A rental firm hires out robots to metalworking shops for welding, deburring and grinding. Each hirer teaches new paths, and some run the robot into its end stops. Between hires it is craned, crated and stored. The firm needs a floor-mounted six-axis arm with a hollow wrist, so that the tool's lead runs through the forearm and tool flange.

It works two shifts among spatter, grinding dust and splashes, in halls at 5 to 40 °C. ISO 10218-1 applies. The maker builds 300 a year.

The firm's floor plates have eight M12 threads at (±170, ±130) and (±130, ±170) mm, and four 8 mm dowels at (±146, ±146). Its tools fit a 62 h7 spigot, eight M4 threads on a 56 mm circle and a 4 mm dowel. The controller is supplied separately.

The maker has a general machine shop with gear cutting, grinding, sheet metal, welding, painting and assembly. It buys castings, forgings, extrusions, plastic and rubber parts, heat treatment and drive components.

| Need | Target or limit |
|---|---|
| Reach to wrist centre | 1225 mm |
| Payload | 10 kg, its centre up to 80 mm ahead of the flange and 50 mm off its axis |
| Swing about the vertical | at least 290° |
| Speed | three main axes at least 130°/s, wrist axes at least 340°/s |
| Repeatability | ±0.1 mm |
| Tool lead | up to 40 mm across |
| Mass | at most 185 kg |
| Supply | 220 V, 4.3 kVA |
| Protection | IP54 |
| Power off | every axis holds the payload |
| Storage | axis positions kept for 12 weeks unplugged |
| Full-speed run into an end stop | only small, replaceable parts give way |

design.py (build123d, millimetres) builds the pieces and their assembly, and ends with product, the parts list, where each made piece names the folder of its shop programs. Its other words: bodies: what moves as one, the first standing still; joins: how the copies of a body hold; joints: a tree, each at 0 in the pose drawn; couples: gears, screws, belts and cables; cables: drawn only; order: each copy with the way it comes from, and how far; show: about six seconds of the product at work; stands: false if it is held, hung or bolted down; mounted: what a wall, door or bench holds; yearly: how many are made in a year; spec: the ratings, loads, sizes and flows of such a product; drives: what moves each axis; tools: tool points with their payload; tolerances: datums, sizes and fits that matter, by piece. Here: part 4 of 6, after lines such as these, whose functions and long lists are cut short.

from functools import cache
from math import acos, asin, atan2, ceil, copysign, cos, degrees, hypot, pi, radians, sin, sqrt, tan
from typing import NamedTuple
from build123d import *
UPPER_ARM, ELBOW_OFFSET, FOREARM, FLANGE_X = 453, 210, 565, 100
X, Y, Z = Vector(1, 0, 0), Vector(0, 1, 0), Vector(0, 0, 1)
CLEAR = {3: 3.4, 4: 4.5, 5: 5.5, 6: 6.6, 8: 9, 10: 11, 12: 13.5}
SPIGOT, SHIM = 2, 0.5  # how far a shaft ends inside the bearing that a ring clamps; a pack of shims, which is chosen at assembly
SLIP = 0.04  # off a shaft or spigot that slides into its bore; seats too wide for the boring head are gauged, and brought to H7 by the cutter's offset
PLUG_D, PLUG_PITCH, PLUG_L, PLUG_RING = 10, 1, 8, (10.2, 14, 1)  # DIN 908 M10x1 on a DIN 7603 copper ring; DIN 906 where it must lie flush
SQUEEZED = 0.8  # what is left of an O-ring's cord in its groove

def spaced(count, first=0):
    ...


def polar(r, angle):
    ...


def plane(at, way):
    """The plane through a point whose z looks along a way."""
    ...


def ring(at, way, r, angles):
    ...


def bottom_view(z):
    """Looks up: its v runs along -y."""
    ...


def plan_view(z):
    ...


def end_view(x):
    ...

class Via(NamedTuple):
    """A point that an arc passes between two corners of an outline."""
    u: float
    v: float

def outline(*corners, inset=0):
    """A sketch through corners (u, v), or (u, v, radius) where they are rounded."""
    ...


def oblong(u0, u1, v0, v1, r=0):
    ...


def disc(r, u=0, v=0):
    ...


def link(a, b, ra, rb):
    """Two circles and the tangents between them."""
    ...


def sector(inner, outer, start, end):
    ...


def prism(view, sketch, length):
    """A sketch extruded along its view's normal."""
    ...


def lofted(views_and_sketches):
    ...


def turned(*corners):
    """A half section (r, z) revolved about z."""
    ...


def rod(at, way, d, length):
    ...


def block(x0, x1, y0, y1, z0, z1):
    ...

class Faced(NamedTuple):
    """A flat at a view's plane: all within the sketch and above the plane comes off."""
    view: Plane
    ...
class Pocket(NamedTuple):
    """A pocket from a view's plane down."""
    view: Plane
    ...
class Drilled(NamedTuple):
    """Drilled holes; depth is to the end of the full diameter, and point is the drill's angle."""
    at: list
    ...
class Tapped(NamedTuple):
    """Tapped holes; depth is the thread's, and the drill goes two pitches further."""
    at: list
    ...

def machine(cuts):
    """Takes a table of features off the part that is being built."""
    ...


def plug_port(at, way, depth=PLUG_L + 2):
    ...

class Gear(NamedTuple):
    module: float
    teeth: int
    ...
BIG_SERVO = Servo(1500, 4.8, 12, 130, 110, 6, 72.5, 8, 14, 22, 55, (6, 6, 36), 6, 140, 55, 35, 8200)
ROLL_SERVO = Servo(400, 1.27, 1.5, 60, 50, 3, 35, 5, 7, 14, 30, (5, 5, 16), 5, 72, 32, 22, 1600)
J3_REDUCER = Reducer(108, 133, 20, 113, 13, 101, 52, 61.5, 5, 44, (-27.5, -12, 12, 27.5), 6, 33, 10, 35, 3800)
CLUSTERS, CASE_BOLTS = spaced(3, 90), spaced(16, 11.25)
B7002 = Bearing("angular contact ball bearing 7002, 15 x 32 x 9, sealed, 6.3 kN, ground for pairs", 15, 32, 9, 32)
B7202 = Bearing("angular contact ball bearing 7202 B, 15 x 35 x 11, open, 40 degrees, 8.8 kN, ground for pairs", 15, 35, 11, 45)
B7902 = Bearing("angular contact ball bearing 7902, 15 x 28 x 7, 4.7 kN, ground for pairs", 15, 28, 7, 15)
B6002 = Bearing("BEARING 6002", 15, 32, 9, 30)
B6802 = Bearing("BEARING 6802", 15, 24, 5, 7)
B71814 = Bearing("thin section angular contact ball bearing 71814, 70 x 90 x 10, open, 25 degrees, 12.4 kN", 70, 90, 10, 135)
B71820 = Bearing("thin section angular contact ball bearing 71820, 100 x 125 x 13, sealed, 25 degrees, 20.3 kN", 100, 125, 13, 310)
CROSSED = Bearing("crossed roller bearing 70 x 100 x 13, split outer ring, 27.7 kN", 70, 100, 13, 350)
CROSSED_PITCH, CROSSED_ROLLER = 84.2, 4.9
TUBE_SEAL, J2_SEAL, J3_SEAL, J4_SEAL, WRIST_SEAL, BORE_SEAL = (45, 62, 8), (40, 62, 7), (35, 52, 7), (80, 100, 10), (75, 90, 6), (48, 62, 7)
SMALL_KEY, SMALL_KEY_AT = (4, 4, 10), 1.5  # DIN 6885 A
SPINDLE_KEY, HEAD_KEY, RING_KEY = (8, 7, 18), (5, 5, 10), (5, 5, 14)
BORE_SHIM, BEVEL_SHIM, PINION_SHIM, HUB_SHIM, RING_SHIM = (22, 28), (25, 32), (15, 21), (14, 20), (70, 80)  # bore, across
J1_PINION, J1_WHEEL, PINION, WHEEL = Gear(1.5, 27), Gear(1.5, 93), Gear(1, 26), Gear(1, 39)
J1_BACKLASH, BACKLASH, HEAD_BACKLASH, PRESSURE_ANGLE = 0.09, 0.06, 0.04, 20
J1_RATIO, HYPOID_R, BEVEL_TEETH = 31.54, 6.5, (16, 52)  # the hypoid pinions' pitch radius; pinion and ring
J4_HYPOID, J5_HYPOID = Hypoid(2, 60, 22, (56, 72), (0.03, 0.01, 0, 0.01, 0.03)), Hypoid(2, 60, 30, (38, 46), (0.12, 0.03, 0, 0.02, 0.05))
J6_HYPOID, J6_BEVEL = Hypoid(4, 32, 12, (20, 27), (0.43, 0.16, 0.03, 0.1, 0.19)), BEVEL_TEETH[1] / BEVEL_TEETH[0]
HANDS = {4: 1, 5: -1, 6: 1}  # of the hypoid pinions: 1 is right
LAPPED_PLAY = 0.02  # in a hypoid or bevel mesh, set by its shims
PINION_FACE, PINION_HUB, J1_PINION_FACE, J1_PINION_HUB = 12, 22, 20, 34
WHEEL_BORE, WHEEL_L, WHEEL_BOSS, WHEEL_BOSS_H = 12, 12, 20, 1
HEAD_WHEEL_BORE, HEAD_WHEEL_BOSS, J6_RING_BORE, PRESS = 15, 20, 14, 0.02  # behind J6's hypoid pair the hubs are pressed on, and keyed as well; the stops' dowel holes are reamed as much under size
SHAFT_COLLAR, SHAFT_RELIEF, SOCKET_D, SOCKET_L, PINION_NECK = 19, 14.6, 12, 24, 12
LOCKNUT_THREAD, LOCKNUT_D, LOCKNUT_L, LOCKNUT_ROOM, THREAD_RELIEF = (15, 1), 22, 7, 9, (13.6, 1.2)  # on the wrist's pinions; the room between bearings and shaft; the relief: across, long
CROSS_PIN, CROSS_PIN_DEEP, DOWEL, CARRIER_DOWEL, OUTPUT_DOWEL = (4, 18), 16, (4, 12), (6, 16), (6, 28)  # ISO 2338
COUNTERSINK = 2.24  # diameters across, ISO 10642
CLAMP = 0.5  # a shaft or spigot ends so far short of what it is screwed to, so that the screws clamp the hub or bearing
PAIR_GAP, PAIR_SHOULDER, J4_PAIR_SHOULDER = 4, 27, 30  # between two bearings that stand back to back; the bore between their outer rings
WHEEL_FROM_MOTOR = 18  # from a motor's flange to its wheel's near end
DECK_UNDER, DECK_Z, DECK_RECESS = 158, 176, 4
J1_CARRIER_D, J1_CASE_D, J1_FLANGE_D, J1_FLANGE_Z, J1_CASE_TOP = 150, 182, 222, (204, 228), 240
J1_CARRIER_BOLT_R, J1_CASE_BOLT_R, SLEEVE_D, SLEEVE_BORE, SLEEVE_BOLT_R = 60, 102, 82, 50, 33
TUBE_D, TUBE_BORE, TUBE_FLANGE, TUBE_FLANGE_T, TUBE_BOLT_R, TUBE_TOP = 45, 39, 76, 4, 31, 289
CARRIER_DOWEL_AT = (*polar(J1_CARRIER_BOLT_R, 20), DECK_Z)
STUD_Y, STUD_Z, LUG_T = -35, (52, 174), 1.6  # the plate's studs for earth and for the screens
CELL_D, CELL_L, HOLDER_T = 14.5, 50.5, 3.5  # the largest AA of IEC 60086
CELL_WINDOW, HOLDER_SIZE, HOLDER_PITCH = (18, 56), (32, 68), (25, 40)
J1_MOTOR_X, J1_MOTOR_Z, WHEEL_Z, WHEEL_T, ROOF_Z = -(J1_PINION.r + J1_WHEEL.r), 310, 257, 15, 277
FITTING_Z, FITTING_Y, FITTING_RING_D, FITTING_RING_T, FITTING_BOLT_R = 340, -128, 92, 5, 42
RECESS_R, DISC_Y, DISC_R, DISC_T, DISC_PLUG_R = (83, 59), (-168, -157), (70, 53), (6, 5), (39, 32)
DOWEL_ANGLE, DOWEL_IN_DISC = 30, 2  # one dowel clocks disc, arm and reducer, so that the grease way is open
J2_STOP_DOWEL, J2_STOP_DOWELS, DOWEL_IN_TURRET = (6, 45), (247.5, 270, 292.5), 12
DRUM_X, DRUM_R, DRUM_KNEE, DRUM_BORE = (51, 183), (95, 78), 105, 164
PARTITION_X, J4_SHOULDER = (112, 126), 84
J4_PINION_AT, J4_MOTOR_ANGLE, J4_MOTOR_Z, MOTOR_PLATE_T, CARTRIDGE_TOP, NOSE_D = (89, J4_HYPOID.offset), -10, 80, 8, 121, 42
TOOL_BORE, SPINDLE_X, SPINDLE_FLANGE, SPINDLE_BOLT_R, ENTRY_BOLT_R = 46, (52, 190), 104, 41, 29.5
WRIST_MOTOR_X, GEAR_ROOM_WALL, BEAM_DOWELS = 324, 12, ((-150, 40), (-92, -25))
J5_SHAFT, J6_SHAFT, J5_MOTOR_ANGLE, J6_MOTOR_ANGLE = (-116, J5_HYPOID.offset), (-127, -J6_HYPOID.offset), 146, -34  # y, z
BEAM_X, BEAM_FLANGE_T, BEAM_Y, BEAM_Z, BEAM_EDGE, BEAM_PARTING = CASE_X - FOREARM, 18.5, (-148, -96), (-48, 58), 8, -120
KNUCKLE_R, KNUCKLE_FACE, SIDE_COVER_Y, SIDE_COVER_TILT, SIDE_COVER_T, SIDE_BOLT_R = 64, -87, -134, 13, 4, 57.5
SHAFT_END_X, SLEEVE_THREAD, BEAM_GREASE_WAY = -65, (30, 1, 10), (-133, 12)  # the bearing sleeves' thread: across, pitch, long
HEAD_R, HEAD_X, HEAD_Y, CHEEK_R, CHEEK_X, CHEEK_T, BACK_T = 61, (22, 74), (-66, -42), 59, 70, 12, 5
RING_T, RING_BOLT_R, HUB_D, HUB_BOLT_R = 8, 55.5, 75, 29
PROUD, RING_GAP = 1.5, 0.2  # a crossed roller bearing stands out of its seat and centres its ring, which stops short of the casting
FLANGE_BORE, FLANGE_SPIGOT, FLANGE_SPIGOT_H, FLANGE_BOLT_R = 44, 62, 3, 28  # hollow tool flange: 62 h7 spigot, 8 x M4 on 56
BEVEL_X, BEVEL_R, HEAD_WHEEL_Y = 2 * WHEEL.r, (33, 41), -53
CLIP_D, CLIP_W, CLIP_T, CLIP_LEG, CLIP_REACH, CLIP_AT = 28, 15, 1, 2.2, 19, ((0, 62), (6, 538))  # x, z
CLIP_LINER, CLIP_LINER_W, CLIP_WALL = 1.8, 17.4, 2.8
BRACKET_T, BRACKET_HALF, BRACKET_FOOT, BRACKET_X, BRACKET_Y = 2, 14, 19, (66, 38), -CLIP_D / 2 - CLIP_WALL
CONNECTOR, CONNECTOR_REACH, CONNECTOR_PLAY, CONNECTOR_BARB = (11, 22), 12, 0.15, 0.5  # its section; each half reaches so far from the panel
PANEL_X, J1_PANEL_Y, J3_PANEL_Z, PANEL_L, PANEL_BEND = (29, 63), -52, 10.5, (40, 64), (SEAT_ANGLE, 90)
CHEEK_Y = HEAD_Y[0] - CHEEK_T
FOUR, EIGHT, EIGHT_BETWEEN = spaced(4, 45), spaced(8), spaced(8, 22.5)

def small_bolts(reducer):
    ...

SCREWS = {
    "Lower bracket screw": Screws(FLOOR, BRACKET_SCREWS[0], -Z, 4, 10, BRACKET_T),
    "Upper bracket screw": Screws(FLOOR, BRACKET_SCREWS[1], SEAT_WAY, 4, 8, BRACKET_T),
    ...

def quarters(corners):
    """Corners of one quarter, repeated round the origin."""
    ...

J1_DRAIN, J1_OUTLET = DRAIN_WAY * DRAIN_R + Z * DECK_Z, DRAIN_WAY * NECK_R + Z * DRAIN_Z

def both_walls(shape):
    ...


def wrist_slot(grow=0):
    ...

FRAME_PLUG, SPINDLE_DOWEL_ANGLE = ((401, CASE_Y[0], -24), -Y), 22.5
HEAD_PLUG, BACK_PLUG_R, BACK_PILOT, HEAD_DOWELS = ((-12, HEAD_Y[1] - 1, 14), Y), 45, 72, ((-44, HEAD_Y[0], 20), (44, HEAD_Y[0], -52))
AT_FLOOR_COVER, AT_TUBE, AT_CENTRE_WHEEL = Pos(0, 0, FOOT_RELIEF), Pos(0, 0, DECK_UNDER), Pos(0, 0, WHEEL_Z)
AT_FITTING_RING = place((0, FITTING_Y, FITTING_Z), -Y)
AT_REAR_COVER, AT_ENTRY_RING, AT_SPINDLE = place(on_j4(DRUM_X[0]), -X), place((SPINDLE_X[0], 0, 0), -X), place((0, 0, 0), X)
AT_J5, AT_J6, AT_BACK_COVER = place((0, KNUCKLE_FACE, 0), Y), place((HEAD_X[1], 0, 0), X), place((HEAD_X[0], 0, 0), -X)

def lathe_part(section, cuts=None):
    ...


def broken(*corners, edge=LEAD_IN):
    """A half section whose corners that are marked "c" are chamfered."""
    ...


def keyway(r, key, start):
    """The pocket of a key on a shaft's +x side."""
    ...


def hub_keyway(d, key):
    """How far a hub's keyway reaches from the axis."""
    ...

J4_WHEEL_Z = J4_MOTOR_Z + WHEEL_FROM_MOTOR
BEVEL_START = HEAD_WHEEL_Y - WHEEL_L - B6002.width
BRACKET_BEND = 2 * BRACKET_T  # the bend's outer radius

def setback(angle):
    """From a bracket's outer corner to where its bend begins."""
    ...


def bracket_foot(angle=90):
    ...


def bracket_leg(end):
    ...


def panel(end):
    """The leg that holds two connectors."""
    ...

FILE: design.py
def bracket(leg, angle=90):
    """A foot, and a leg that is bent up from it."""
    with BuildPart() as part:
        extrude(bracket_foot(angle), amount=BRACKET_T, dir=Z)
        add(Rot(180 - angle, 0, 0) * prism(Plane.XY, leg, -BRACKET_T))
        add(prism(end_view(-BRACKET_HALF), Pos(setback(angle), BRACKET_BEND) * sector(BRACKET_BEND - BRACKET_T, BRACKET_BEND, 270 - angle, 270), 2 * BRACKET_HALF))
    return part.part


def make_lower_bracket():
    return bracket(bracket_leg(0))


def make_upper_bracket():
    return bracket(bracket_leg(1))


def make_j1_panel():
    return bracket(panel(0), PANEL_BEND[0])


def make_j3_panel():
    return bracket(panel(1), PANEL_BEND[1])


# ================================================================ turned pieces: half sections (r, z)
def fit(d):
    """The radius of a shaft that slides into a bore of this size."""
    return (d - SLIP) / 2


def seat(d):
    """The radius of a bearing's seat: k6, or m5 under a large ring."""
    return (d + (0.02 if d > 50 else 0.01)) / 2


def pressed(d, tight=PRESS):
    """The radius of a shaft that is pressed into a bore of this size."""
    return (d + tight) / 2


CABLE_TUBE = broken((TUBE_BORE / 2, -TUBE_FLANGE_T, "c"), (TUBE_FLANGE / 2, -TUBE_FLANGE_T, "c"), (TUBE_FLANGE / 2, 0), (fit(TUBE_D), 0), (fit(TUBE_D), TUBE_TOP - DECK_UNDER, "c"), (TUBE_BORE / 2, TUBE_TOP - DECK_UNDER, "c"), edge=1)
CABLE_TUBE_CUTS = {"screw holes": SCREWS["Tube screw"].seen_from(AT_TUBE).clear}


def make_cable_tube():
    return lathe_part(CABLE_TUBE, CABLE_TUBE_CUTS)


FITTING_RING = broken((20, 0), (FITTING_RING_D / 2, 0), (FITTING_RING_D / 2, FITTING_RING_T, "c"), (34, FITTING_RING_T), (34, FITTING_RING_T + 4, "c"), (20, FITTING_RING_T + 4))
FITTING_RING_CUTS = {"screw holes": SCREWS["Fitting ring screw"].seen_from(AT_FITTING_RING).clear}


def make_fitting_ring():
    return lathe_part(FITTING_RING, FITTING_RING_CUTS)


SPINDLE_NECK = (35, PARTITION_X[1] + 2, 160)  # radius, from, to: the wrist's band winds round it
SPINDLE = broken((TOOL_BORE / 2, SPINDLE_X[0] + SPIGOT, "c"), (seat(B71814.d), SPINDLE_X[0] + SPIGOT, "c"), (seat(B71814.d), J4_SHOULDER), (fit(J4_SEAL[0]), J4_SHOULDER, "c"), (fit(J4_SEAL[0]), SPINDLE_NECK[1]), (SPINDLE_NECK[0], SPINDLE_NECK[1]),
                 (SPINDLE_NECK[0], SPINDLE_NECK[2]), (seat(B71820.d), SPINDLE_NECK[2], "c"), (seat(B71820.d), DRUM_X[1]), (fit(SPINDLE_FLANGE), DRUM_X[1]), (fit(SPINDLE_FLANGE), SPINDLE_X[1], "c"), (TOOL_BORE / 2, SPINDLE_X[1], "c"), edge=1)
SPINDLE_KEY_AT = J4_SHOULDER - SPINDLE_KEY[2] - 2
SPINDLE_CUTS = {
    "keyway": keyway(seat(B71814.d), SPINDLE_KEY, SPINDLE_KEY_AT),
    "harness slot": Pocket(plan_view(SPINDLE_X[1]), wrist_slot(), SPINDLE_X[1] - SPINDLE_NECK[2] + 0.5),
    "frame screws": SCREWS["Frame screw"].seen_from(AT_SPINDLE).tapped,
    "dowel hole": Drilled(ring((0, 0, SPINDLE_X[1]), Z, SPINDLE_BOLT_R, [SPINDLE_DOWEL_ANGLE]), Z, DOWEL[0], 7, True),
    "entry ring screws": SCREWS["Entry ring screw"].seen_from(AT_SPINDLE).tapped,
}


def make_spindle():
    return lathe_part(SPINDLE, SPINDLE_CUTS)


ENTRY_RING_T, ENTRY_STEP = 11, (63, 1)  # the step in its face: across, deep
ENTRY_RING = broken((TOOL_BORE / 2, CLAMP - SPIGOT), (fit(B71814.d), CLAMP - SPIGOT, "c"), (fit(B71814.d), 0), (fit(J4_SEAL[0]), 0, "c"), (fit(J4_SEAL[0]), ENTRY_RING_T, "c"),
                    (ENTRY_STEP[0] / 2, ENTRY_RING_T), (ENTRY_STEP[0] / 2, ENTRY_RING_T - ENTRY_STEP[1]), (TOOL_BORE / 2, ENTRY_RING_T - ENTRY_STEP[1], "c"))
ENTRY_RING_CUTS = {"screw seats": SCREWS["Entry ring screw"].seen_from(AT_ENTRY_RING).sunk(7), "screw holes": SCREWS["Entry ring screw"].seen_from(AT_ENTRY_RING).clear}


def make_entry_ring():
    return lathe_part(ENTRY_RING, ENTRY_RING_CUTS)


BEARING_RING = broken((43.5, 0), (CROSSED.outer / 2, 0), (CROSSED.outer / 2, RING_GAP - PROUD, "c"), (HEAD_R, RING_GAP - PROUD), (HEAD_R, RING_T, "c"), (WRIST_SEAL[1] / 2, RING_T, "c"), (WRIST_SEAL[1] / 2, RING_T - WRIST_SEAL[2]), (43.5, RING_T - WRIST_SEAL[2]))
BEARING_RING_CUTS = {"screw seats": SCREWS["J6 ring screw"].seen_from(AT_J6).sunk(4.5), "screw holes": SCREWS["J6 ring screw"].seen_from(AT_J6).clear}


def make_bearing_ring():
    return lathe_part(BEARING_RING, BEARING_RING_CUTS)


HUB_FOOT, HUB_TOP = SPIGOT - CROSSED.width, CHEEK_Y + SPIGOT - KNUCKLE_FACE
J5_HUB = broken((B7002.outer / 2, HUB_FOOT, "c"), (fit(CROSSED.d), HUB_FOOT, "c"), (fit(CROSSED.d), 0), (fit(HUB_D), 0), (fit(HUB_D), HUB_TOP, "c"), (B7002.outer / 2, HUB_TOP, "c"),
                (B7002.outer / 2, HUB_TOP - B7002.width), (PAIR_SHOULDER / 2, HUB_TOP - B7002.width), (PAIR_SHOULDER / 2, HUB_FOOT + B7002.width), (B7002.outer / 2, HUB_FOOT + B7002.width))
J5_HUB_CUTS = {"gear screws": SCREWS["J5 gear screw"].seen_from(AT_J5).tapped, "cheek screws": SCREWS["Cheek screw"].seen_from(AT_J5).tapped}


def make_j5_hub():
    return lathe_part(J5_HUB, J5_HUB_CUTS)


FLANGE_TOP, FLANGE_SPIGOT_R = FLANGE_X - HEAD_X[1], (FLANGE_SPIGOT - 0.02) / 2
BORE_SLEEVE_IN, BORE_SLEEVE_END = HUB_FOOT + 10, HEAD_X[0] - BACK_T + 0.5 - HEAD_X[1]
TOOL_FLANGE = broken((FLANGE_BORE / 2, BORE_SLEEVE_IN), (BORE_SEAL[0] / 2, BORE_SLEEVE_IN), (BORE_SEAL[0] / 2, HUB_FOOT, "c"), (fit(CROSSED.d), HUB_FOOT, "c"), (fit(CROSSED.d), 0), (fit(HUB_D), 0), (fit(HUB_D), FLANGE_TOP - FLANGE_SPIGOT_H, "c"),
                     (FLANGE_SPIGOT_R, FLANGE_TOP - FLANGE_SPIGOT_H), (FLANGE_SPIGOT_R, FLANGE_TOP, "c"), (FLANGE_BORE / 2, FLANGE_TOP, "c"))
TOOL_FLANGE_CUTS = {
    "dowel hole": Drilled(ring((0, 0, FLANGE_TOP), Z, FLANGE_BOLT_R, [112.5]), Z, 4, 8, True),
    "tool screws": Tapped(ring((0, 0, FLANGE_TOP), Z, FLANGE_BOLT_R, EIGHT), Z, 4, 9),
    "bevel ring screws": SCREWS["Bevel ring screw"].seen_from(AT_J6).tapped,
}


def make_tool_flange():
    return lathe_part(TOOL_FLANGE, TOOL_FLANGE_CUTS)


# It turns with the flange and lines the bore; the back cover's lip seal runs on it.
BORE_SLEEVE_R = pressed(BORE_SEAL[0], 0.06)
BORE_SLEEVE = broken((FLANGE_BORE / 2, BORE_SLEEVE_END, "c"), (BORE_SLEEVE_R - 0.7, BORE_SLEEVE_END), (BORE_SLEEVE_R, BORE_SLEEVE_END + 2), (BORE_SLEEVE_R, BORE_SLEEVE_IN, "c"), (FLANGE_BORE / 2, BORE_SLEEVE_IN))


def make_bore_sleeve():
    return lathe_part(BORE_SLEEVE)


BACK_PILOT_H = 3.5
BACK_COVER = broken((26, BORE_SEAL[2] - BACK_PILOT_H), (BORE_SEAL[1] / 2, BORE_SEAL[2] - BACK_PILOT_H), (BORE_SEAL[1] / 2, -BACK_PILOT_H, "c"), (fit(BACK_PILOT), -BACK_PILOT_H, "c"), (fit(BACK_PILOT), 0), (HEAD_R, 0), (HEAD_R, BACK_T, "c"), (26, BACK_T, "c"))
BACK_COVER_CUTS = {
    "flat": Faced(plane((HEAD_Y[1] + 1.5, 0, 0), -X), oblong(-70, 70, -20, 20), 25),
    "screw holes": SCREWS["Back cover screw"].seen_from(AT_BACK_COVER).clear,
    "grease plug": plug_port([(BACK_PLUG_R, 0, BACK_T)], Z, BACK_T + 2),
}


def make_back_cover():
    return lathe_part(BACK_COVER, BACK_COVER_CUTS)


SPACER = [(B7002.d / 2 + 0.1, 0), (SHAFT_COLLAR / 2, 0), (SHAFT_COLLAR / 2, PAIR_GAP), (B7002.d / 2 + 0.1, PAIR_GAP)]


def make_bearing_spacer():
    return lathe_part(SPACER)


# Shafts are measured from their wheel's outer end.
WHEEL_END_CUTS = {"wheel keyway": keyway(WHEEL_BORE / 2, SMALL_KEY, SMALL_KEY_AT), "wheel screw": Tapped([(0, 0, CLAMP)], -Z, 4, 9.5)}
WRIST_WHEEL_X = WRIST_MOTOR_X + WHEEL_FROM_MOTOR - FOREARM
# The pinion stands in two bearings that lie against each other, so their preload doesn't change with heat; shims on the bore's floor set its depth. The tail bearing floats.
WRIST_PAIR = SHAFT_END_X - SHIM - 2 * B7902.width - WRIST_WHEEL_X
WRIST_TAIL, WRIST_SHAFT_END = BEAM_X + 3 - WRIST_WHEEL_X, WRIST_PAIR - LOCKNUT_ROOM
WRIST_SHAFT = broken((0, CLAMP), (fit(WHEEL_BORE), CLAMP, "c"), (fit(WHEEL_BORE), WHEEL_L), (SHAFT_RELIEF / 2, WHEEL_L), (SHAFT_RELIEF / 2, WRIST_TAIL - 2), (seat(B6802.d), WRIST_TAIL - 1),
                     (seat(B6802.d), WRIST_TAIL + B6802.width), (SHAFT_COLLAR / 2, WRIST_TAIL + B6802.width, "c"), (SHAFT_COLLAR / 2, WRIST_SHAFT_END, "c"), (0, WRIST_SHAFT_END))
WRIST_SHAFT_CUTS = {**WHEEL_END_CUTS, "pinion socket": Drilled([(0, 0, WRIST_SHAFT_END)], Z, SOCKET_D, SOCKET_L + 1.5, True),
                    "cross pin hole": Drilled([(SHAFT_COLLAR / 2, 0, WRIST_SHAFT_END - CROSS_PIN_DEEP)], X, CROSS_PIN[0], SHAFT_COLLAR + 1, True)}


def make_wrist_shaft():
    return lathe_part(WRIST_SHAFT, WRIST_SHAFT_CUTS)


# It draws the pair's inner rings up against the pinion's collar, and is set with threadlocker. It is slim enough to turn inside the bearing sleeve.
LOCKNUT = broken((LOCKNUT_THREAD[0] / 2, 0), (LOCKNUT_D / 2, 0, "c"), (LOCKNUT_D / 2, LOCKNUT_L - 1), (SHAFT_COLLAR / 2, LOCKNUT_L - 1), (SHAFT_COLLAR / 2, LOCKNUT_L), (LOCKNUT_THREAD[0] / 2, LOCKNUT_L))
LOCKNUT_CUTS = {f"spanner slot {k + 1}": Pocket(bottom_view(0), Rot(0, 0, a) * link((LOCKNUT_D / 2 + 0.5, 0), (LOCKNUT_D / 2 + 4, 0), 2, 2), 3) for k, a in enumerate(spaced(2, 90))}


def make_pinion_locknut():
    return lathe_part(LOCKNUT, LOCKNUT_CUTS)


SLEEVE_START = WRIST_TAIL - 7
SLEEVE_THREAD_END = BEAM_X + SLEEVE_THREAD[2] - WRIST_WHEEL_X
BEARING_SLEEVE = broken((B6802.outer / 2, SLEEVE_START, "c"), (SLEEVE_THREAD[0] / 2, SLEEVE_START, "c"), (SLEEVE_THREAD[0] / 2, SLEEVE_THREAD_END, "c"), (fit(B7902.outer), SLEEVE_THREAD_END), (fit(B7902.outer), WRIST_PAIR, "c"), (B6802.outer / 2, WRIST_PAIR))
BEARING_SLEEVE_CUTS = {"spanner slot": Pocket(bottom_view(SLEEVE_START), link((-18, 0), (18, 0), 2.5, 2.5), 3)}


def make_bearing_sleeve():
    return lathe_part(BEARING_SLEEVE, BEARING_SLEEVE_CUTS)


IDLER_BEARINGS = (HEAD_WHEEL_Y - KNUCKLE_FACE - HUB_TOP, HEAD_WHEEL_Y - KNUCKLE_FACE - HUB_FOOT - B7002.width)
IDLER_SHIM, J6_RING_HUB = IDLER_BEARINGS[1] + B7002.width, 17.5
IDLER_RING = IDLER_SHIM + SHIM
IDLER_END = IDLER_RING + J6_RING_HUB - CLAMP
IDLER_SHAFT = broken((0, CLAMP), (pressed(HEAD_WHEEL_BORE), CLAMP, "c"), (pressed(HEAD_WHEEL_BORE), WHEEL_L), (SHAFT_COLLAR / 2, WHEEL_L), (SHAFT_COLLAR / 2, IDLER_BEARINGS[0]), (seat(B7002.d), IDLER_BEARINGS[0]),
                     (seat(B7002.d), IDLER_SHIM - 2 * CLAMP), (pressed(J6_RING_BORE), IDLER_SHIM - CLAMP), (pressed(J6_RING_BORE), IDLER_END, "c"), (0, IDLER_END))
IDLER_KEYS = (SMALL_KEY_AT, IDLER_END - RING_KEY[2] - 2)
IDLER_SHAFT_CUTS = {"wheel keyway": keyway(pressed(HEAD_WHEEL_BORE), HEAD_KEY, IDLER_KEYS[0]), "wheel screw": WHEEL_END_CUTS["wheel screw"], "ring keyway": keyway(pressed(J6_RING_BORE), RING_KEY, IDLER_KEYS[1]), "ring screw": Tapped([(0, 0, IDLER_END)], Z, 4, 9.5)}


def make_idler_shaft():
    return lathe_part(IDLER_SHAFT, IDLER_SHAFT_CUTS)


# ================================================================ spur gears, 20 degree involute
def involute(base, radius):
    """How far an involute has turned at a radius, in radians."""
    pressure = acos(min(1, base / radius))
    return tan(pressure) - pressure


def gear_outline(gear, backlash):
    """A tooth stands on +x."""
    m, r = gear.module, gear.r
    base, tip, root = r * cos(radians(PRESSURE_ANGLE)), r + m, r - 1.25 * m
    half = lambda radius: degrees((pi * m / 2 - backlash) / (2 * r) + involute(base, r) - involute(base, radius))
    low = max(base, r - 0.9 * m)
    foot = half(low) + degrees(0.16 * m / root)
    corners = []
    for a in spaced(gear.teeth):
        corners += [polar(root, a - foot), polar(low, a - half(low)), Via(*polar(r, a - half(r))), polar(tip, a - half(tip)), polar(tip, a + half(tip)), Via(*polar(r, a + half(r))), polar(low, a + half(low)), polar(root, a + foot)]
    return outline(*corners)


def spur_gear(gear, section, face, bore=0, key=None, cuts=None, backlash=BACKLASH):
    """A turned blank with teeth between two heights, and a keyway or screw holes."""
    with BuildPart() as part:
        revolve(Plane.XZ * outline(*section), axis=Axis.Z)
        with BuildPart(mode=Mode.SUBTRACT):
            extrude(plan_view(face[0]) * disc(gear.r + 2 * gear.module), amount=face[1] - face[0])
            extrude(plan_view(face[0]) * gear_outline(gear, backlash), amount=face[1] - face[0], mode=Mode.SUBTRACT)
        if key:
            add(block(0, hub_keyway(bore, key), -key[0] / 2, key[0] / 2, -1, 100), mode=Mode.SUBTRACT)
        machine(cuts or {})
    return part.part


def shoulder(servo):
    """From a motor's flange to the shoulder of its shaft."""
    return servo.pilot_h + 1.5


def pinion_blank(gear, servo, hub, face):
    length, tip = servo.reach + CLAMP - shoulder(servo), gear.r + gear.module
    return broken((servo.shaft / 2, 0, "c"), (hub / 2, 0, "c"), (hub / 2, length - face), (tip, length - face), (tip, length), (servo.shaft / 2, length)), (length - face, length)


def wheel_blank(bore, boss):
    tip, low, high = WHEEL.r + WHEEL.module, WHEEL_BOSS_H, WHEEL_L - WHEEL_BOSS_H
    return [(bore / 2, 0), (boss / 2, 0), (boss / 2, low), (tip, low), (tip, high), (boss / 2, high), (boss / 2, WHEEL_L), (bore / 2, WHEEL_L)], (low, high)


J1_PINION_BLANK, SPUR_PINION_BLANK = pinion_blank(J1_PINION, BIG_SERVO, J1_PINION_HUB, J1_PINION_FACE), pinion_blank(PINION, ROLL_SERVO, PINION_HUB, PINION_FACE)
SPUR_WHEEL_BLANK, HEAD_WHEEL_BLANK = wheel_blank(WHEEL_BORE, WHEEL_BOSS), wheel_blank(HEAD_WHEEL_BORE, HEAD_WHEEL_BOSS)
CENTRE_WHEEL_BORE, CENTRE_WHEEL_WEB = 55, 9

CENTRE_WHEEL_BLANK = broken((CENTRE_WHEEL_BORE / 2, 0, "c"), (J1_WHEEL.r + J1_WHEEL.module, 0), (J1_WHEEL.r + J1_WHEEL.module, WHEEL_T), (J1_WHEEL.r - 10, WHEEL_T), (J1_WHEEL.r - 10, CENTRE_WHEEL_WEB), (CENTRE_WHEEL_BORE / 2, CENTRE_WHEEL_WEB)), (0, WHEEL_T)
CENTRE_WHEEL_CUTS = {"screw holes": SCREWS["Centre wheel screw"].seen_from(AT_CENTRE_WHEEL).clear}


def make_j1_pinion():
    return spur_gear(J1_PINION, *J1_PINION_BLANK, BIG_SERVO.shaft, BIG_SERVO.key, backlash=J1_BACKLASH)


def make_spur_pinion():
    return spur_gear(PINION, *SPUR_PINION_BLANK, ROLL_SERVO.shaft, ROLL_SERVO.key)


def make_spur_wheel():
    return spur_gear(WHEEL, *SPUR_WHEEL_BLANK, WHEEL_BORE, SMALL_KEY)


def make_head_wheel():
    return spur_gear(WHEEL, *HEAD_WHEEL_BLANK, HEAD_WHEEL_BORE, HEAD_KEY, backlash=HEAD_BACKLASH)


def make_centre_wheel():
    return spur_gear(J1_WHEEL, *CENTRE_WHEEL_BLANK, cuts=CENTRE_WHEEL_CUTS, backlash=J1_BACKLASH)


# ================================================================ bought parts
@cache
def make_screw(standard, d, length):
    """A countersunk screw hangs from z = 0; the others' heads stand on it."""
    key = {3: 2.5, 4: 3, 5: 4, 6: 5, 8: 6, 10: 8, 12: 10}[d] if standard == "ISO4762" else {3: 2, 4: 2.5, 5: 3, 6: 4}[d]
    if standard == "ISO4762":
        r, high = {3: 5.5, 4: 7, 5: 8.5, 6: 10, 8: 13, 10: 16, 12: 18}[d] / 2, d
        head = [(d / 2, 0), (r, 0), (r, 0.9 * high), (0.9 * r, high)]
    elif standard == "ISO7380":
        r, high = 0.95 * d, 0.55 * d
        head = [(d / 2, 0), (r, 0), (r, 0.15 * high), Via(0.76 * r, 0.7 * high), (0.42 * r, high)]
    else:
        r, high = COUNTERSINK * d / 2, 0
        head = [(d / 2, d / 2 - r), (r, 0)]
    with BuildPart() as screw:
        revolve(Plane.XZ * outline((0, -length), (d * 0.38, -length), (d / 2, d * 0.12 - length), *head, (0, high)), axis=Axis.Z)
        with BuildSketch(plan_view(high)):
            RegularPolygon(key / 2, 6, major_radius=False)
        extrude(amount=-0.55 * (high or 0.7 * d), mode=Mode.SUBTRACT)
    return screw.part


def make_nut(d):
    """ISO 4032."""
    flats, high = {4: (7, 3.2), 6: (10, 5.2)}[d]
    with BuildPart() as nut:
        with BuildSketch():
            RegularPolygon(flats / 2, 6, major_radius=False)
            Circle(d / 2, mode=Mode.SUBTRACT)
        extrude(amount=high)
    return nut.part


def make_clip():
    """The steel band of a P-clip, shut; the harness runs along y."""
    r, bend, upper, end = CLIP_D / 2 + CLIP_LINER + CLIP_T / 2, 2, CLIP_LEG - CLIP_T / 2, CLIP_REACH + CLIP_W / 2
    fall = degrees(asin((r + CLIP_T / 2 - upper - bend) / (r + bend)))
    knee = polar(r + bend, fall)[0]
    with BuildPart() as clip:
        with BuildLine(Plane.XZ) as path:
            Line((end, CLIP_T / 2), (0, CLIP_T / 2))
            CenterArc((0, r + CLIP_T / 2), r, -90, -270 - fall)
            CenterArc((knee, upper + bend), bend, 180 - fall, 90 + fall)
            Line((knee, upper), (end, upper))
        with BuildSketch(plane((end, 0, CLIP_T / 2), -X)):
            Rectangle(CLIP_W, CLIP_T)
        sweep(path=path.line)
        add(rod((CLIP_REACH, 0, 0), Z, 6.4, 5), mode=Mode.SUBTRACT)
        fillet(clip.edges().filter_by(Axis.Z).group_by(Axis.X)[-1], 6)
    return clip.part


def make_clip_liner():
    """A rubber channel that grips the band's edges; the screw presses its lips flat."""
    with BuildPart() as liner:
        with BuildSketch(Plane.YZ) as channel:
            add(oblong(-CLIP_LINER_W / 2, CLIP_LINER_W / 2, -0.8, CLIP_WALL))
            add(oblong(-CLIP_W / 2 - 0.05, CLIP_W / 2 + 0.05, -0.05, CLIP_T + 0.05), mode=Mode.SUBTRACT)
            add(oblong(2 - CLIP_W / 2, CLIP_W / 2 - 2, -1.1, 0.1), mode=Mode.SUBTRACT)
        extrude(amount=10)
        revolve(channel.sketch, axis=Axis((0, 0, CLIP_D / 2 + CLIP_WALL), Y), revolution_arc=304)
        split(bisect_by=Plane.XY)
    return liner.part


def make_ring(bore, across, thick):
    """A shim, a sealing ring or a sleeve."""
    return turned((bore / 2, 0), (across / 2, 0), (across / 2, thick), (bore / 2, thick))


def make_key(key):
    with BuildPart() as part:
        with BuildSketch():
            SlotOverall(key[2], key[0])
        extrude(amount=key[1])
        chamfer(part.edges().filter_by(Plane.XY), 0.3)
    return part.part


def make_dowel(d, length):
    return turned(*broken((0, 0), (d / 2, 0, "c"), (d / 2, length, "c"), (0, length), edge=0.1 * d))


def make_plug():
    with BuildPart() as plug:
        revolve(Plane.XZ * outline(*broken((0, -PLUG_L), (PLUG_D / 2, -PLUG_L, "c"), (PLUG_D / 2, 0), (7, 0), (7, 3, "c"), (0, 3))), axis=Axis.Z)
        with BuildSketch(plan_view(3)):
            RegularPolygon(2.5, 6, major_radius=False)
        extrude(amount=-5, mode=Mode.SUBTRACT)
    return plug.part


def make_taper_plug():
    with BuildPart() as plug:
        revolve(Plane.XZ * outline(*broken((0, -PLUG_L), (PLUG_D / 2, -PLUG_L, "c"), (PLUG_D / 2, 0, "c"), (0, 0))), axis=Axis.Z)
        with BuildSketch():
            RegularPolygon(2.5, 6, major_radius=False)
        extrude(amount=-4, mode=Mode.SUBTRACT)
    return plug.part


def make_set_screw(d, length):
    """ISO 4026."""
    with BuildPart() as screw:
        revolve(Plane.XZ * outline(*broken((0, -length), (d / 2, -length, "c"), (d / 2, 0), (0, 0), edge=0.1 * d)), axis=Axis.Z)
        with BuildSketch():
            RegularPolygon(d / 4, 6, major_radius=False)
        extrude(amount=-0.52 * d, mode=Mode.SUBTRACT)
    return screw.part


def make_o_ring(bore, cord):
    with BuildPart() as o_ring:
        Torus((bore + cord) / 2, cord / 2)
    return o_ring.part


def make_seal(size):
    """A rotary shaft seal, DIN 3760 A; the air side lies on z = 0."""
    r, h, w = size[0] / 2, (size[1] - size[0]) / 2, size[2]
    case = [(0.93, 0), (1, 0.1), (1, 0.9), (0.93, 1), (0.76, 1), (0.72, 0.95), (0.72, 0.28)]
    lip = [(0.3, 0.28), (0.25, 0.42), (0.3, 0.56), (0.36, 0.8), (0.3, 0.95), (0.23, 0.95), (0, 0.72), (0.2, 0.28), (0.22, 0)]
    return turned(*[(r + a * h, b * w) for a, b in case], *[(r + a * w, b * w) for a, b in lip])


def ring_wall(bearing):
    return (bearing.outer - bearing.d) * 0.16


def ball_track(bearing, r):
    """The raceway that a row of balls runs in, from a land of radius r."""
    middle, half, deep = bearing.width / 2, bearing.width * 0.22, ring_wall(bearing) * 0.3
    return (r, middle - half), Via(r - deep, middle), (r, middle + half)


def make_inner_ring(bearing):
    r, land = bearing.d / 2, bearing.d / 2 + ring_wall(bearing)
    return turned((r, 0), (land, 0), *ball_track(bearing, land), (land, bearing.width), (r, bearing.width))


def make_outer_ring(bearing):
    """With the row of balls and its shields."""
    r, w, land, inner = bearing.outer / 2, bearing.width, bearing.outer / 2 - ring_wall(bearing), bearing.d / 2 + ring_wall(bearing) + 0.05
    return turned((land, 0), (r, 0), (r, w), (land, w), (land, w - 0.3), (inner, w - 0.3), *ball_track(bearing, inner)[::-1], (inner, 0.3), (land, 0.3))


def make_crossed_ring(outer):
    """The V is the rollers' track; their row is drawn as a ridge on the inner ring."""
    p, h, w = CROSSED_PITCH / 2, CROSSED_ROLLER * 0.707, CROSSED.width
    r, land, c = (CROSSED.outer / 2, p + 0.25, w / 2) if outer else (CROSSED.d / 2, p - 0.25, w / 2)
    track = [(land, c - h), (land + h, c), (land, c + h)] if outer else [(land, c - h), (p, c - h), (p + h, c), (p, c + h), (land, c + h)]
    seam = [(r, c + w * 0.02), (r - 0.4, c + w * 0.02), (r - 0.4, c - w * 0.02), (r, c - w * 0.02)] if outer else []
    return turned(*broken((r, 0, "c"), (land, 0), *track, (land, w), (r, w, "c"), *seam, edge=w * 0.05))


def servo_section(servo, relief):
    """A motor's square, its corners cut back for the screws behind the flange."""
    half, cut = servo.side / 2, servo.side - servo.bolt_r * sqrt(2) + 1.3 * servo.screw if relief else servo.side * 0.06
    return outline(*quarters([(half, half - cut), (half - cut, half)]))


def journal(servo):
    return (servo.shaft + 3) / 2


def servo_lead(servo, encoder=False):
    """Where a lead leaves its plug, in the motor's coordinates."""
    back = servo.stator + servo.brake + servo.encoder / 2 if encoder else servo.stator + servo.brake / 2
    return Vector(servo.side * (0.4 if encoder else 0.5) + 6, 0, -back)


def plug_on(servo, encoder):
    x, _, z = servo_lead(servo, encoder)
    return prism(end_view(x - 9), oblong(-servo.side / 9, servo.side / 9, z - servo.encoder / 3, z + servo.encoder / 3, 2), 14)


def make_stator(servo):
    j, core = journal(servo) + 0.04, servo.side * 0.26
    with BuildPart() as stator:
        extrude(servo_section(servo, False), amount=-servo.flange)
        extrude(plan_view(-servo.flange) * servo_section(servo, True), amount=servo.flange - servo.stator)
        add(turned(*broken((0, 0), (fit(servo.pilot), 0), (fit(servo.pilot), servo.pilot_h, "c"), (0, servo.pilot_h))))
        add(turned((0, 10), (j, 10), (j, -servo.flange - 4), (core + 0.6, -servo.flange - 4), (core + 0.6, 8 - servo.stator), (j, 8 - servo.stator), (j, -servo.stator), (0, -servo.stator)), mode=Mode.SUBTRACT)
        add([rod(p, -Z, CLEAR[servo.screw], servo.flange) for p in ring((0, 0, 0), Z, servo.bolt_r, FOUR)], mode=Mode.SUBTRACT)
    return stator.part


def motor_key_at(servo):
    return servo.reach - servo.key[2] - 3


def rotor_cuts(servo):
    return {"keyway": keyway(servo.shaft / 2, servo.key, motor_key_at(servo)), "end screw": Tapped([(0, 0, servo.reach)], Z, servo.tip_screw, 15)}


def make_rotor(servo):
    j, core, tail, r = journal(servo), servo.side * 0.26, -servo.stator - servo.brake - servo.encoder / 2, (servo.shaft - 0.02) / 2
    hub = -servo.stator - servo.brake / 2
    return lathe_part(broken((0, tail), (j, tail), (j, hub - 2), (core, hub - 2), (core, hub + 2), (j, hub + 2), (j, 8.05 - servo.stator), (core, 8.05 - servo.stator), (core, -servo.flange - 4.05), (j, -servo.flange - 4.05),
                             (j, shoulder(servo)), (r, shoulder(servo)), (r, servo.reach, "c"), (0, servo.reach)), rotor_cuts(servo))


def make_brake(servo):
    hub = -servo.stator - servo.brake / 2
    with BuildPart() as brake:
        extrude(plan_view(-servo.stator) * servo_section(servo, True), amount=-servo.brake)
        add(plug_on(servo, False))
        add([rod((0, 0, -servo.stator), -Z, 2 * journal(servo) + 1, servo.brake), rod((0, 0, hub - 2.3), Z, servo.side * 0.52 + 1, 4.6)], mode=Mode.SUBTRACT)
    return brake.part


def make_encoder(servo):
    top, r = -servo.stator - servo.brake, servo.side * 0.4
    with BuildPart() as encoder:
        add(turned((journal(servo) + 0.5, top), (r, top), (r, top - servo.encoder, 4), (0, top - servo.encoder), (0, top - servo.encoder / 2 - 1), (journal(servo) + 0.5, top - servo.encoder / 2 - 1)))
        add(plug_on(servo, True))
    return encoder.part


O_RING_CORD, GLAND_W = 2.5, 3.2
GLAND_DEPTH = SQUEEZED * O_RING_CORD


def gland(r, z):
    """An O-ring's groove in a spigot, going up."""
    return [(r, z - GLAND_W / 2), (r - GLAND_DEPTH, z - GLAND_W / 2), (r - GLAND_DEPTH, z + GLAND_W / 2), (r, z + GLAND_W / 2)]


def face_gland(r, z, down=1):
    """An O-ring's groove in a face, going inward."""
    return [(r + GLAND_W / 2, z), (r + GLAND_W / 2, z - down * GLAND_DEPTH), (r - GLAND_W / 2, z - down * GLAND_DEPTH), (r - GLAND_W / 2, z)]


CASE_GLAND_Z, OUTPUT_O_RING, J1_O_RING = -7, 38, 100


def make_reducer_case(unit, pins=()):
    """pins: the angles of the dowel holes that it is ordered with."""
    r, inner, top, foot = fit(unit.case), unit.output / 2 + 0.03, unit.face - 7, -unit.spigot_l
    section = broken((inner, foot), (r, foot, "c"), *gland(r, CASE_GLAND_Z), (r, 0), (unit.flange / 2, 0), (unit.flange / 2, unit.flange_t, "c"), (r, unit.flange_t), (r, top, "c"), (inner, top), (inner, 16.05), (inner + 3, 16.05), (inner + 3, 3.95), (inner, 3.95))
    holes = lambda angles, d: Drilled(ring((0, 0, unit.flange_t), Z, unit.bolt_r, angles), Z, d, unit.flange_t + 0.2)
    return lathe_part(section, {"bolt holes": holes(CASE_BOLTS, CLEAR[unit.bolt]), "dowel holes": holes(pins, J2_STOP_DOWEL[0])})


def output_cuts(unit):
    return {"small": Tapped(ring((0, 0, unit.face), Z, unit.small_r, small_bolts(unit)), Z, unit.small, 2.4 * unit.small), "large": Tapped(ring((0, 0, unit.face), Z, unit.large_r, CLUSTERS), Z, unit.large, 20)}


def make_reducer_output(unit):
    r, foot = fit(unit.output), 2 - unit.spigot_l
    section = broken((12, foot), (r, foot), (r, 4), (r + 3, 4), (r + 3, 16), (r, 16), (r, unit.face, "c"), *face_gland((OUTPUT_O_RING + O_RING_CORD) / 2, unit.face), (12, unit.face))
    way, dowel = ring((0, 0, unit.face), Z, DISC_PLUG_R[unit is J3_REDUCER], (-90, DOWEL_ANGLE))
    return lathe_part(section, {**output_cuts(unit), "grease way": Drilled([way], Z, 8, unit.face - foot), "dowel hole": Drilled([dowel], Z, OUTPUT_DOWEL[0], 10)})


INPUT_WEB = 8


def make_input_gear(unit, servo, flange_to_case):
    """The reducer's own input gear, in the motor's coordinates; a cone of 20 degrees leads it into the seal."""
    start, floor, tip = shoulder(servo), servo.reach + CLAMP, flange_to_case + 4
    with BuildPart() as gear:
        add(turned(*broken((servo.shaft / 2, start, "c"), (fit(unit.sleeve), start), (fit(unit.sleeve), floor - 1), (fit(unit.sleeve) - 1.5, floor + 3), (11, floor + 3), (11, tip, "c"), (6, tip), (6, floor + INPUT_WEB),
                           (CLEAR[servo.tip_screw] / 2, floor + INPUT_WEB), (CLEAR[servo.tip_screw] / 2, floor), (servo.shaft / 2, floor), edge=1)))
        add(block(0, hub_keyway(servo.shaft, servo.key), -servo.key[0] / 2, servo.key[0] / 2, start, floor), mode=Mode.SUBTRACT)
    return gear.part


J1_LID = (J1_CASE_TOP - 6, J1_CASE_TOP)
J1_CASE_GLAND_Z = J1_FLANGE_Z[1] + 6


def make_j1_case():
    r, inner, (low, high), foot = fit(J1_CASE_D), J1_CARRIER_D / 2 + 0.03, J1_FLANGE_Z, DECK_Z + 8
    section = broken((inner, foot), (r, foot, "c"), (r, low), (J1_FLANGE_D / 2, low, "c"), (J1_FLANGE_D / 2, high), (r, high), *gland(r, J1_CASE_GLAND_Z), (r, J1_LID[1], "c"), (SLEEVE_D / 2 + 0.03, J1_LID[1]), (SLEEVE_D / 2 + 0.03, J1_LID[0]),
                     (inner, J1_LID[0]), (inner, 220.05), (inner + 5, 220.05), (inner + 5, 199.95), (inner, 199.95))
    return lathe_part(section, {"bolt holes": SCREWS["J1 case screw"].clear._replace(depth=high - low + 0.2)})


def make_j1_carrier():
    r, top = fit(J1_CARRIER_D), J1_LID[0] - 1
    section = broken((26, DECK_Z), *face_gland((J1_O_RING + O_RING_CORD) / 2, DECK_Z, -1)[::-1], (r, DECK_Z, "c"), (r, 200), (r + 5, 200), (r + 5, 220), (r, 220), (r, top), (46, top), (46, top - 16), (26, top - 16))
    return lathe_part(section, {"screws": SCREWS["J1 carrier screw"].tapped, "dowel hole": Drilled([CARRIER_DOWEL_AT], -Z, CARRIER_DOWEL[0], 10), "grease way": Drilled([J1_DRAIN], -Z, 6, top - DECK_Z + 1)})


def make_j1_sleeve():
    r, foot = SLEEVE_D / 2, J1_LID[0] - 15
    section = broken((SLEEVE_BORE / 2, foot), (r + 4, foot), (r + 4, J1_LID[0] - 0.05), (r, J1_LID[0] - 0.05), (r, J1_LID[1] + 0.05), (r + 3, J1_LID[1] + 0.05), (r + 3, WHEEL_Z), (fit(CENTRE_WHEEL_BORE), WHEEL_Z), (fit(CENTRE_WHEEL_BORE), WHEEL_Z + 4, "c"), (SLEEVE_BORE / 2, WHEEL_Z + 4))
    return lathe_part(section, {"screws": SCREWS["Centre wheel screw"].tapped})


# The hypoid and bevel pairs come from a gear cutter as lapped sets: the shop has no machine for their teeth.
def hypoid_head(pair, hand, start, end, mesh, facing):
    """The pinion's threads between two heights; at the height of the mesh a gap faces the ring. hand: 1 is right."""
    m, r, pitch = pair.module, HYPOID_R, pair.lead / pair.starts
    base, tip, root = r * cos(atan2(tan(radians(PRESSURE_ANGLE)), sin(pair.lead_angle))), r + 0.8 * m, r - m
    half = lambda radius: 90 / pair.starts + degrees(involute(base, r) - involute(base, radius))
    corners = []
    for a in spaced(pair.starts, facing + 180 / pair.starts + hand * 360 * (start - mesh) / pair.lead):
        corners += [polar(root, a - half(root)), Via(*polar(r, a - half(r))), polar(tip, a - half(tip)), Via(*polar(tip, a)), polar(tip, a + half(tip)), Via(*polar(r, a + half(r))), polar(root, a + half(root)), Via(*polar(root, a + 180 / pair.starts))]
    with BuildPart() as head:
        turn = Solid.extrude_linear_with_rotation(outline(*corners), (0, 0, 0), Z * pitch, hand * 360 / pair.starts)
        with Locations([(0, 0, start + k * pitch) for k in range(round((end - start) / pitch))]):
            add(turn)
    return head.part


def hypoid_teeth(pair, level, up, mesh):
    """The ring's teeth, which curve as involutes. level: their pitch plane; up: 1 if they point along z; one stands at the angle of the mesh."""
    m, (inner, outer), slope = pair.module, pair.ring, tan(radians(PRESSURE_ANGLE))
    base, radii = m * pair.teeth / 2, [inner + 0.1 + (outer - inner - 0.2) * k / 4 for k in range(5)]
    with BuildPart() as tooth:
        for height in (-1.2 * m, 0.8 * m):
            half = (pi * m / 2 - LAPPED_PLAY) / 2 - height * slope
            flanks = [Edge.make_spline([Vector(polar(r, mesh + degrees(involute(base, r) - involute(base, radii[2]) + side / base))) for r, side in zip(radii, sides)])
                      for sides in ([-half] * len(radii), [half - back for back in pair.crown])]
            add(plan_view(level + up * height) * Face(Wire([*flanks, *(Edge.make_line(flanks[0] @ t, flanks[1] @ t) for t in (0, 1))])))
        loft(ruled=True)
    return [Rot(0, 0, a) * tooth.part for a in spaced(pair.teeth)]


J4_BEARINGS = (WHEEL_L, WHEEL_L + B7202.width + PAIR_GAP)
J4_COLLAR, COLLAR_T = J4_BEARINGS[1] + B7202.width + SHIM, 2
J4_PINION_CUTS = {**WHEEL_END_CUTS, "wheel screw": Tapped([(0, 0, CLAMP)], -Z, 5, 14)}


def make_j4_hypoid_pinion():
    """In one with its shaft. The end screw draws wheel, bearings, spacer and shims against the collar."""
    wheel, bearing, collar, mesh = fit(WHEEL_BORE), seat(B7202.d), SHAFT_COLLAR / 2, ELBOW_OFFSET - J4_HYPOID.along - J4_WHEEL_Z
    with BuildPart() as pinion:
        add(lathe_part(broken((0, CLAMP), (wheel, CLAMP, "c"), (wheel, WHEEL_L + CLAMP), (bearing, WHEEL_L + CLAMP, "c"), (bearing, J4_COLLAR), (collar, J4_COLLAR), (collar, J4_COLLAR + COLLAR_T, "c"), (0, J4_COLLAR + COLLAR_T)), J4_PINION_CUTS))
        add(hypoid_head(J4_HYPOID, HANDS[4], J4_COLLAR + COLLAR_T, mesh + 10, mesh, -J4_MOTOR_ANGLE))
    return pinion.part


PINION_THREAD = (1 - LOCKNUT_ROOM, -THREAD_RELIEF[1])


def make_wrist_pinion(pair, hand, length, motor_angle):
    """It carries the pair of bearings and their locknut. Its soft shank is bonded and pinned in the shaft's socket, and the shaft stays clear of the nut."""
    shank, bearing, collar, mesh = fit(SOCKET_D), seat(B7902.d), 2 * B7902.width, -pair.along - WRIST_WHEEL_X - WRIST_PAIR
    start = round(mesh - 0.62 * length)
    end, thread, relief = -LOCKNUT_ROOM - SOCKET_L, LOCKNUT_THREAD[0] / 2, THREAD_RELIEF[0] / 2
    section = broken((0, end), (shank, end, "c"), (shank, PINION_THREAD[0]), (thread, PINION_THREAD[0], "c"), (thread, PINION_THREAD[1]), (relief, PINION_THREAD[1]), (relief, CLAMP), (bearing, CLAMP, "c"),
                     (bearing, collar), (SHAFT_COLLAR / 2, collar), (SHAFT_COLLAR / 2, collar + COLLAR_T), (PINION_NECK / 2, collar + 6), (PINION_NECK / 2, start), (0, start))
    with BuildPart() as pinion:
        add(lathe_part(section, {"cross pin hole": Drilled([(SOCKET_D, 0, -LOCKNUT_ROOM - CROSS_PIN_DEEP)], X, CROSS_PIN[0], 2 * SOCKET_D)}))
        add(hypoid_head(pair, hand, start, start + length, mesh, -motor_angle - 180))
    return pinion.part


J4_RING_HUB = (SPINDLE_X[0] + B71814.width + SHIM, J4_SHOULDER - SHIM)


def make_j4_hypoid_ring():
    (a, b), (start, end), level = J4_HYPOID.ring, J4_RING_HUB, J4_PINION_AT[0] - HYPOID_R
    root = level - 1.1 * J4_HYPOID.module
    with BuildPart() as gear:
        add(turned((B71814.d / 2, start), (40, start), (40, start + 5.5), (b, start + 5.5), (b, root), (a, root), (a, root - 5), (44, root - 5), (44, end), (B71814.d / 2, end)))
        add(block(0, hub_keyway(B71814.d, SPINDLE_KEY) - 0.1, -SPINDLE_KEY[0] / 2, SPINDLE_KEY[0] / 2, start, end), mode=Mode.SUBTRACT)
        add(hypoid_teeth(J4_HYPOID, level, 1, degrees(atan2(-J4_HYPOID.along, J4_HYPOID.offset))))
    return gear.part


RING_BACK = -CROSSED.width - SHIM
RING_SPIGOT = [(fit(CROSSED.d), HUB_FOOT - CLAMP), (fit(CROSSED.d), RING_BACK), (RING_SHIM[1] / 2, RING_BACK)]


def make_j5_hypoid_ring():
    (a, b), seats, level = J5_HYPOID.ring, HUB_FOOT - SCREWS["J5 gear screw"].grip, J5_SHAFT[0] + HYPOID_R - KNUCKLE_FACE
    root = level + 1.1 * J5_HYPOID.module
    with BuildPart() as gear:
        add(lathe_part([(15, HUB_FOOT - CLAMP), *RING_SPIGOT, (b, RING_BACK - 1), (b, root), (a, root), (a, seats), (15, seats)], {"screw holes": SCREWS["J5 gear screw"].seen_from(AT_J5).clear}))
        add(hypoid_teeth(J5_HYPOID, level, -1, degrees(atan2(-J5_HYPOID.offset, -J5_HYPOID.along))))
    return gear.part


def make_j6_hypoid_ring():
    (a, b), level, bore = J6_HYPOID.ring, HEAD_WHEEL_Y - J6_SHAFT[0] - HYPOID_R - IDLER_RING, J6_RING_BORE / 2
    root = level - 1.1 * J6_HYPOID.module
    with BuildPart() as gear:
        add(turned(*broken((bore, 0, "c"), (HUB_SHIM[1] / 2, 0), (13, 2), (13, root - 7), (b, root - 7), (b, root), (a, root), (a, J6_RING_HUB), (bore, J6_RING_HUB), edge=0.3)))
        add(block(0, hub_keyway(J6_RING_BORE, RING_KEY), -RING_KEY[0] / 2, RING_KEY[0] / 2, 0, J6_RING_HUB), mode=Mode.SUBTRACT)
        add(hypoid_teeth(J6_HYPOID, level, 1, degrees(atan2(-J6_HYPOID.offset, -J6_HYPOID.along))))
    return gear.part


BEVEL_KEY_AT = B6002.width + 1


def make_bevel_pinion():
    """A tooth looks at the ring. The shank is m5 under the wheel and both bearings."""
    r, shank = pressed(HEAD_WHEEL_BORE, 0.012), 2 * B6002.width + WHEEL_L
    with BuildPart() as pinion:
        add(lathe_part(broken((0, 0), (r, 0, "c"), (r, shank), (SHAFT_COLLAR / 2, shank), (SHAFT_COLLAR / 2, -BEVEL_R[1] - BEVEL_START), (0, -BEVEL_R[1] - BEVEL_START)), {"keyway": keyway(r, HEAD_KEY, BEVEL_KEY_AT)}))
        add(lofted([(plan_view(-radius - BEVEL_START), gear_outline(Gear(2 * radius / BEVEL_TEETH[1], BEVEL_TEETH[0]), 0)) for radius in BEVEL_R]))
    return pinion.part


def make_bevel_ring():
    (a, b), seats, apex, bore, slope = BEVEL_R, HUB_FOOT - SCREWS["Bevel ring screw"].grip, BEVEL_X - HEAD_X[1], BORE_SEAL[0] / 2 + 0.5, tan(radians(PRESSURE_ANGLE))
    level = lambda radius, height: apex + radius / J6_BEVEL - height * 2 * radius / BEVEL_TEETH[1]  # so many modules over the pitch cone
    half = lambda radius, height: (pi / 4 - height * slope) * 2 * radius / BEVEL_TEETH[1] - LAPPED_PLAY / 2
    tooth = lofted([(end_view(r), outline(*((side * half(r, h), level(r, h)) for side, h in ((-1, -1.4), (1, -1.4), (1, 0.8), (-1, 0.8))))) for r in (a + 0.1, b - 0.1)])
    section = [(bore, HUB_FOOT - CLAMP), *RING_SPIGOT, (b, RING_BACK - 1), (b, level(b, -1.25)), (a, level(a, -1.25)), (a, seats), (bore, seats)]
    with BuildPart() as gear:
        add(lathe_part(section, {"screw holes": SCREWS["Bevel ring screw"].seen_from(AT_J6).clear}))
        add([Rot(0, 0, angle) * tooth for angle in spaced(BEVEL_TEETH[1], 180 / BEVEL_TEETH[1])])
    return gear.part


def make_connector(size):
    """A rectangular multi-pin socket: flange, shroud with its contacts, and the block behind the plate."""
    _, width, height, out = size
    with BuildPart() as socket:
        extrude(oblong(-width / 2, width / 2, -height / 2, height / 2, 3), amount=4)
        extrude(oblong(2 - width / 2, width / 2 - 2, 8 - height / 2, height / 2 - 8, 5), amount=out)
        extrude(plan_view(out) * oblong(4 - width / 2, width / 2 - 4, 10 - height / 2, height / 2 - 10, 3), amount=-4, mode=Mode.SUBTRACT)
        extrude(oblong(4.5 - width / 2, width / 2 - 4.5, 8.5 - height / 2, height / 2 - 8.5, 3), amount=-18)
        with BuildSketch(plan_view(out - 4)):
            with GridLocations(7, 7, 3, (height - 24) // 7):
                Rectangle(3.5, 3.5)
        extrude(amount=-6, mode=Mode.SUBTRACT)
        with BuildSketch():
            with GridLocations(width - 8, height - 8, 2, 2):
                Circle(CLEAR[3] / 2)
        extrude(amount=4, mode=Mode.SUBTRACT)
    return socket.part


def connector_section(less=0, wider=0):
    u, v = CONNECTOR[0] / 2 - less, CONNECTOR[1] / 2 - less + wider
    return oblong(-u, u, -v, v, 2 - less / 2)


SOCKET_MOUTH, SOCKET_FLOOR, SOCKET_WALL = -5, 4, 1.2


def make_band_socket():
    """Its shoulder lies on the panel, and a barb on each end catches under it."""
    with BuildPart() as socket:
        extrude(plan_view(SOCKET_MOUTH) * connector_section(), amount=CONNECTOR_REACH - SOCKET_MOUTH)
        extrude(connector_section(wider=1), amount=2)
        wall, catch = CONNECTOR[1] / 2, -BRACKET_T - 0.1
        add(both_walls(prism(end_view(-2.5), outline((wall, catch), (wall + CONNECTOR_PLAY + CONNECTOR_BARB, catch), (wall, SOCKET_MOUTH + 0.5)), 5)))
        extrude(plan_view(SOCKET_MOUTH) * connector_section(SOCKET_WALL), amount=SOCKET_FLOOR - SOCKET_MOUTH, mode=Mode.SUBTRACT)
    return socket.part


def make_band_plug():
    with BuildPart() as plug:
        extrude(plan_view(SOCKET_MOUTH) * connector_section(), amount=-CONNECTOR_REACH - SOCKET_MOUTH)
        extrude(plan_view(SOCKET_MOUTH) * connector_section(SOCKET_WALL + 0.05), amount=SOCKET_FLOOR - SOCKET_MOUTH - 0.2)
    return plug.part


CELL_Z = 2 + CELL_D / 2


def make_cell():
    return turned(*broken((0, -CELL_L / 2), (CELL_D / 2, -CELL_L / 2, "c"), (CELL_D / 2, CELL_L / 2 - 1.2, "c"), (2.55, CELL_L / 2 - 1.2), (2.55, CELL_L / 2), (0, CELL_L / 2)))


def make_cell_holder():
    """A cap with a flange; the cell snaps in from outside, through the connector plate's window."""
    with BuildPart() as holder:
        with BuildSketch():
            RectangleRounded(*HOLDER_SIZE, 3)
        extrude(amount=HOLDER_T)
        extrude(oblong(-9, 9, -29, 29, 1), amount=CELL_Z + 9)
        add(rod((0, -CELL_L / 2 - 0.05, CELL_Z), Y, CELL_D + 0.1, CELL_L + 0.1), mode=Mode.SUBTRACT)
        with BuildSketch():
            Rectangle(CELL_D - 0.6, CELL_L + 0.1)
        extrude(amount=CELL_Z, mode=Mode.SUBTRACT)
        with BuildSketch():
            with GridLocations(*HOLDER_PITCH, 2, 2):
                Circle(CLEAR[3] / 2)
        extrude(amount=HOLDER_T, mode=Mode.SUBTRACT)
    return holder.part


LUG_END, LUG_TUBE = 14, 4.2


def make_lug():
    """A ring terminal for an M4 stud; the wire leaves along x."""
    with BuildPart() as lug:
        extrude(link((0, 0), (LUG_END - 7, 0), 4, LUG_TUBE / 2) - disc(2.15), amount=LUG_T, dir=Z)
        add(rod((LUG_END - 7, 0, LUG_TUBE / 2 + 0.1), X, LUG_TUBE, 7))
    return lug.part


def make_fitting(thread, flats, bore, height, flange):
    """A blank at its inner end shuts it until a conduit is fitted."""
    with BuildPart() as fitting:
        with BuildSketch():
            RegularPolygon(flats / 2, 6, major_radius=False)
        extrude(amount=0.35 * height)
        extrude(disc(flange / 2), amount=1.5)
        add(turned((0, -8), (thread / 2, -8), (thread / 2, 0), (flats / 2 - 2, 0), (flats / 2 - 2, height, 5), (0, height)))
        add(rod((0, 0, -6), Z, bore, height + 6), mode=Mode.SUBTRACT)
    return fitting.part


def make_port():
    with BuildPart() as port:
        extrude(oblong(-15, 15, -20, 20, 4), amount=4)
        extrude(disc(11), amount=11)
        extrude(plan_view(11) * disc(8), amount=-8, mode=Mode.SUBTRACT)
        with BuildSketch():
            with GridLocations(22, 32, 2, 2):
                Circle(CLEAR[4] / 2)
        extrude(amount=11, mode=Mode.SUBTRACT)
    return port.part
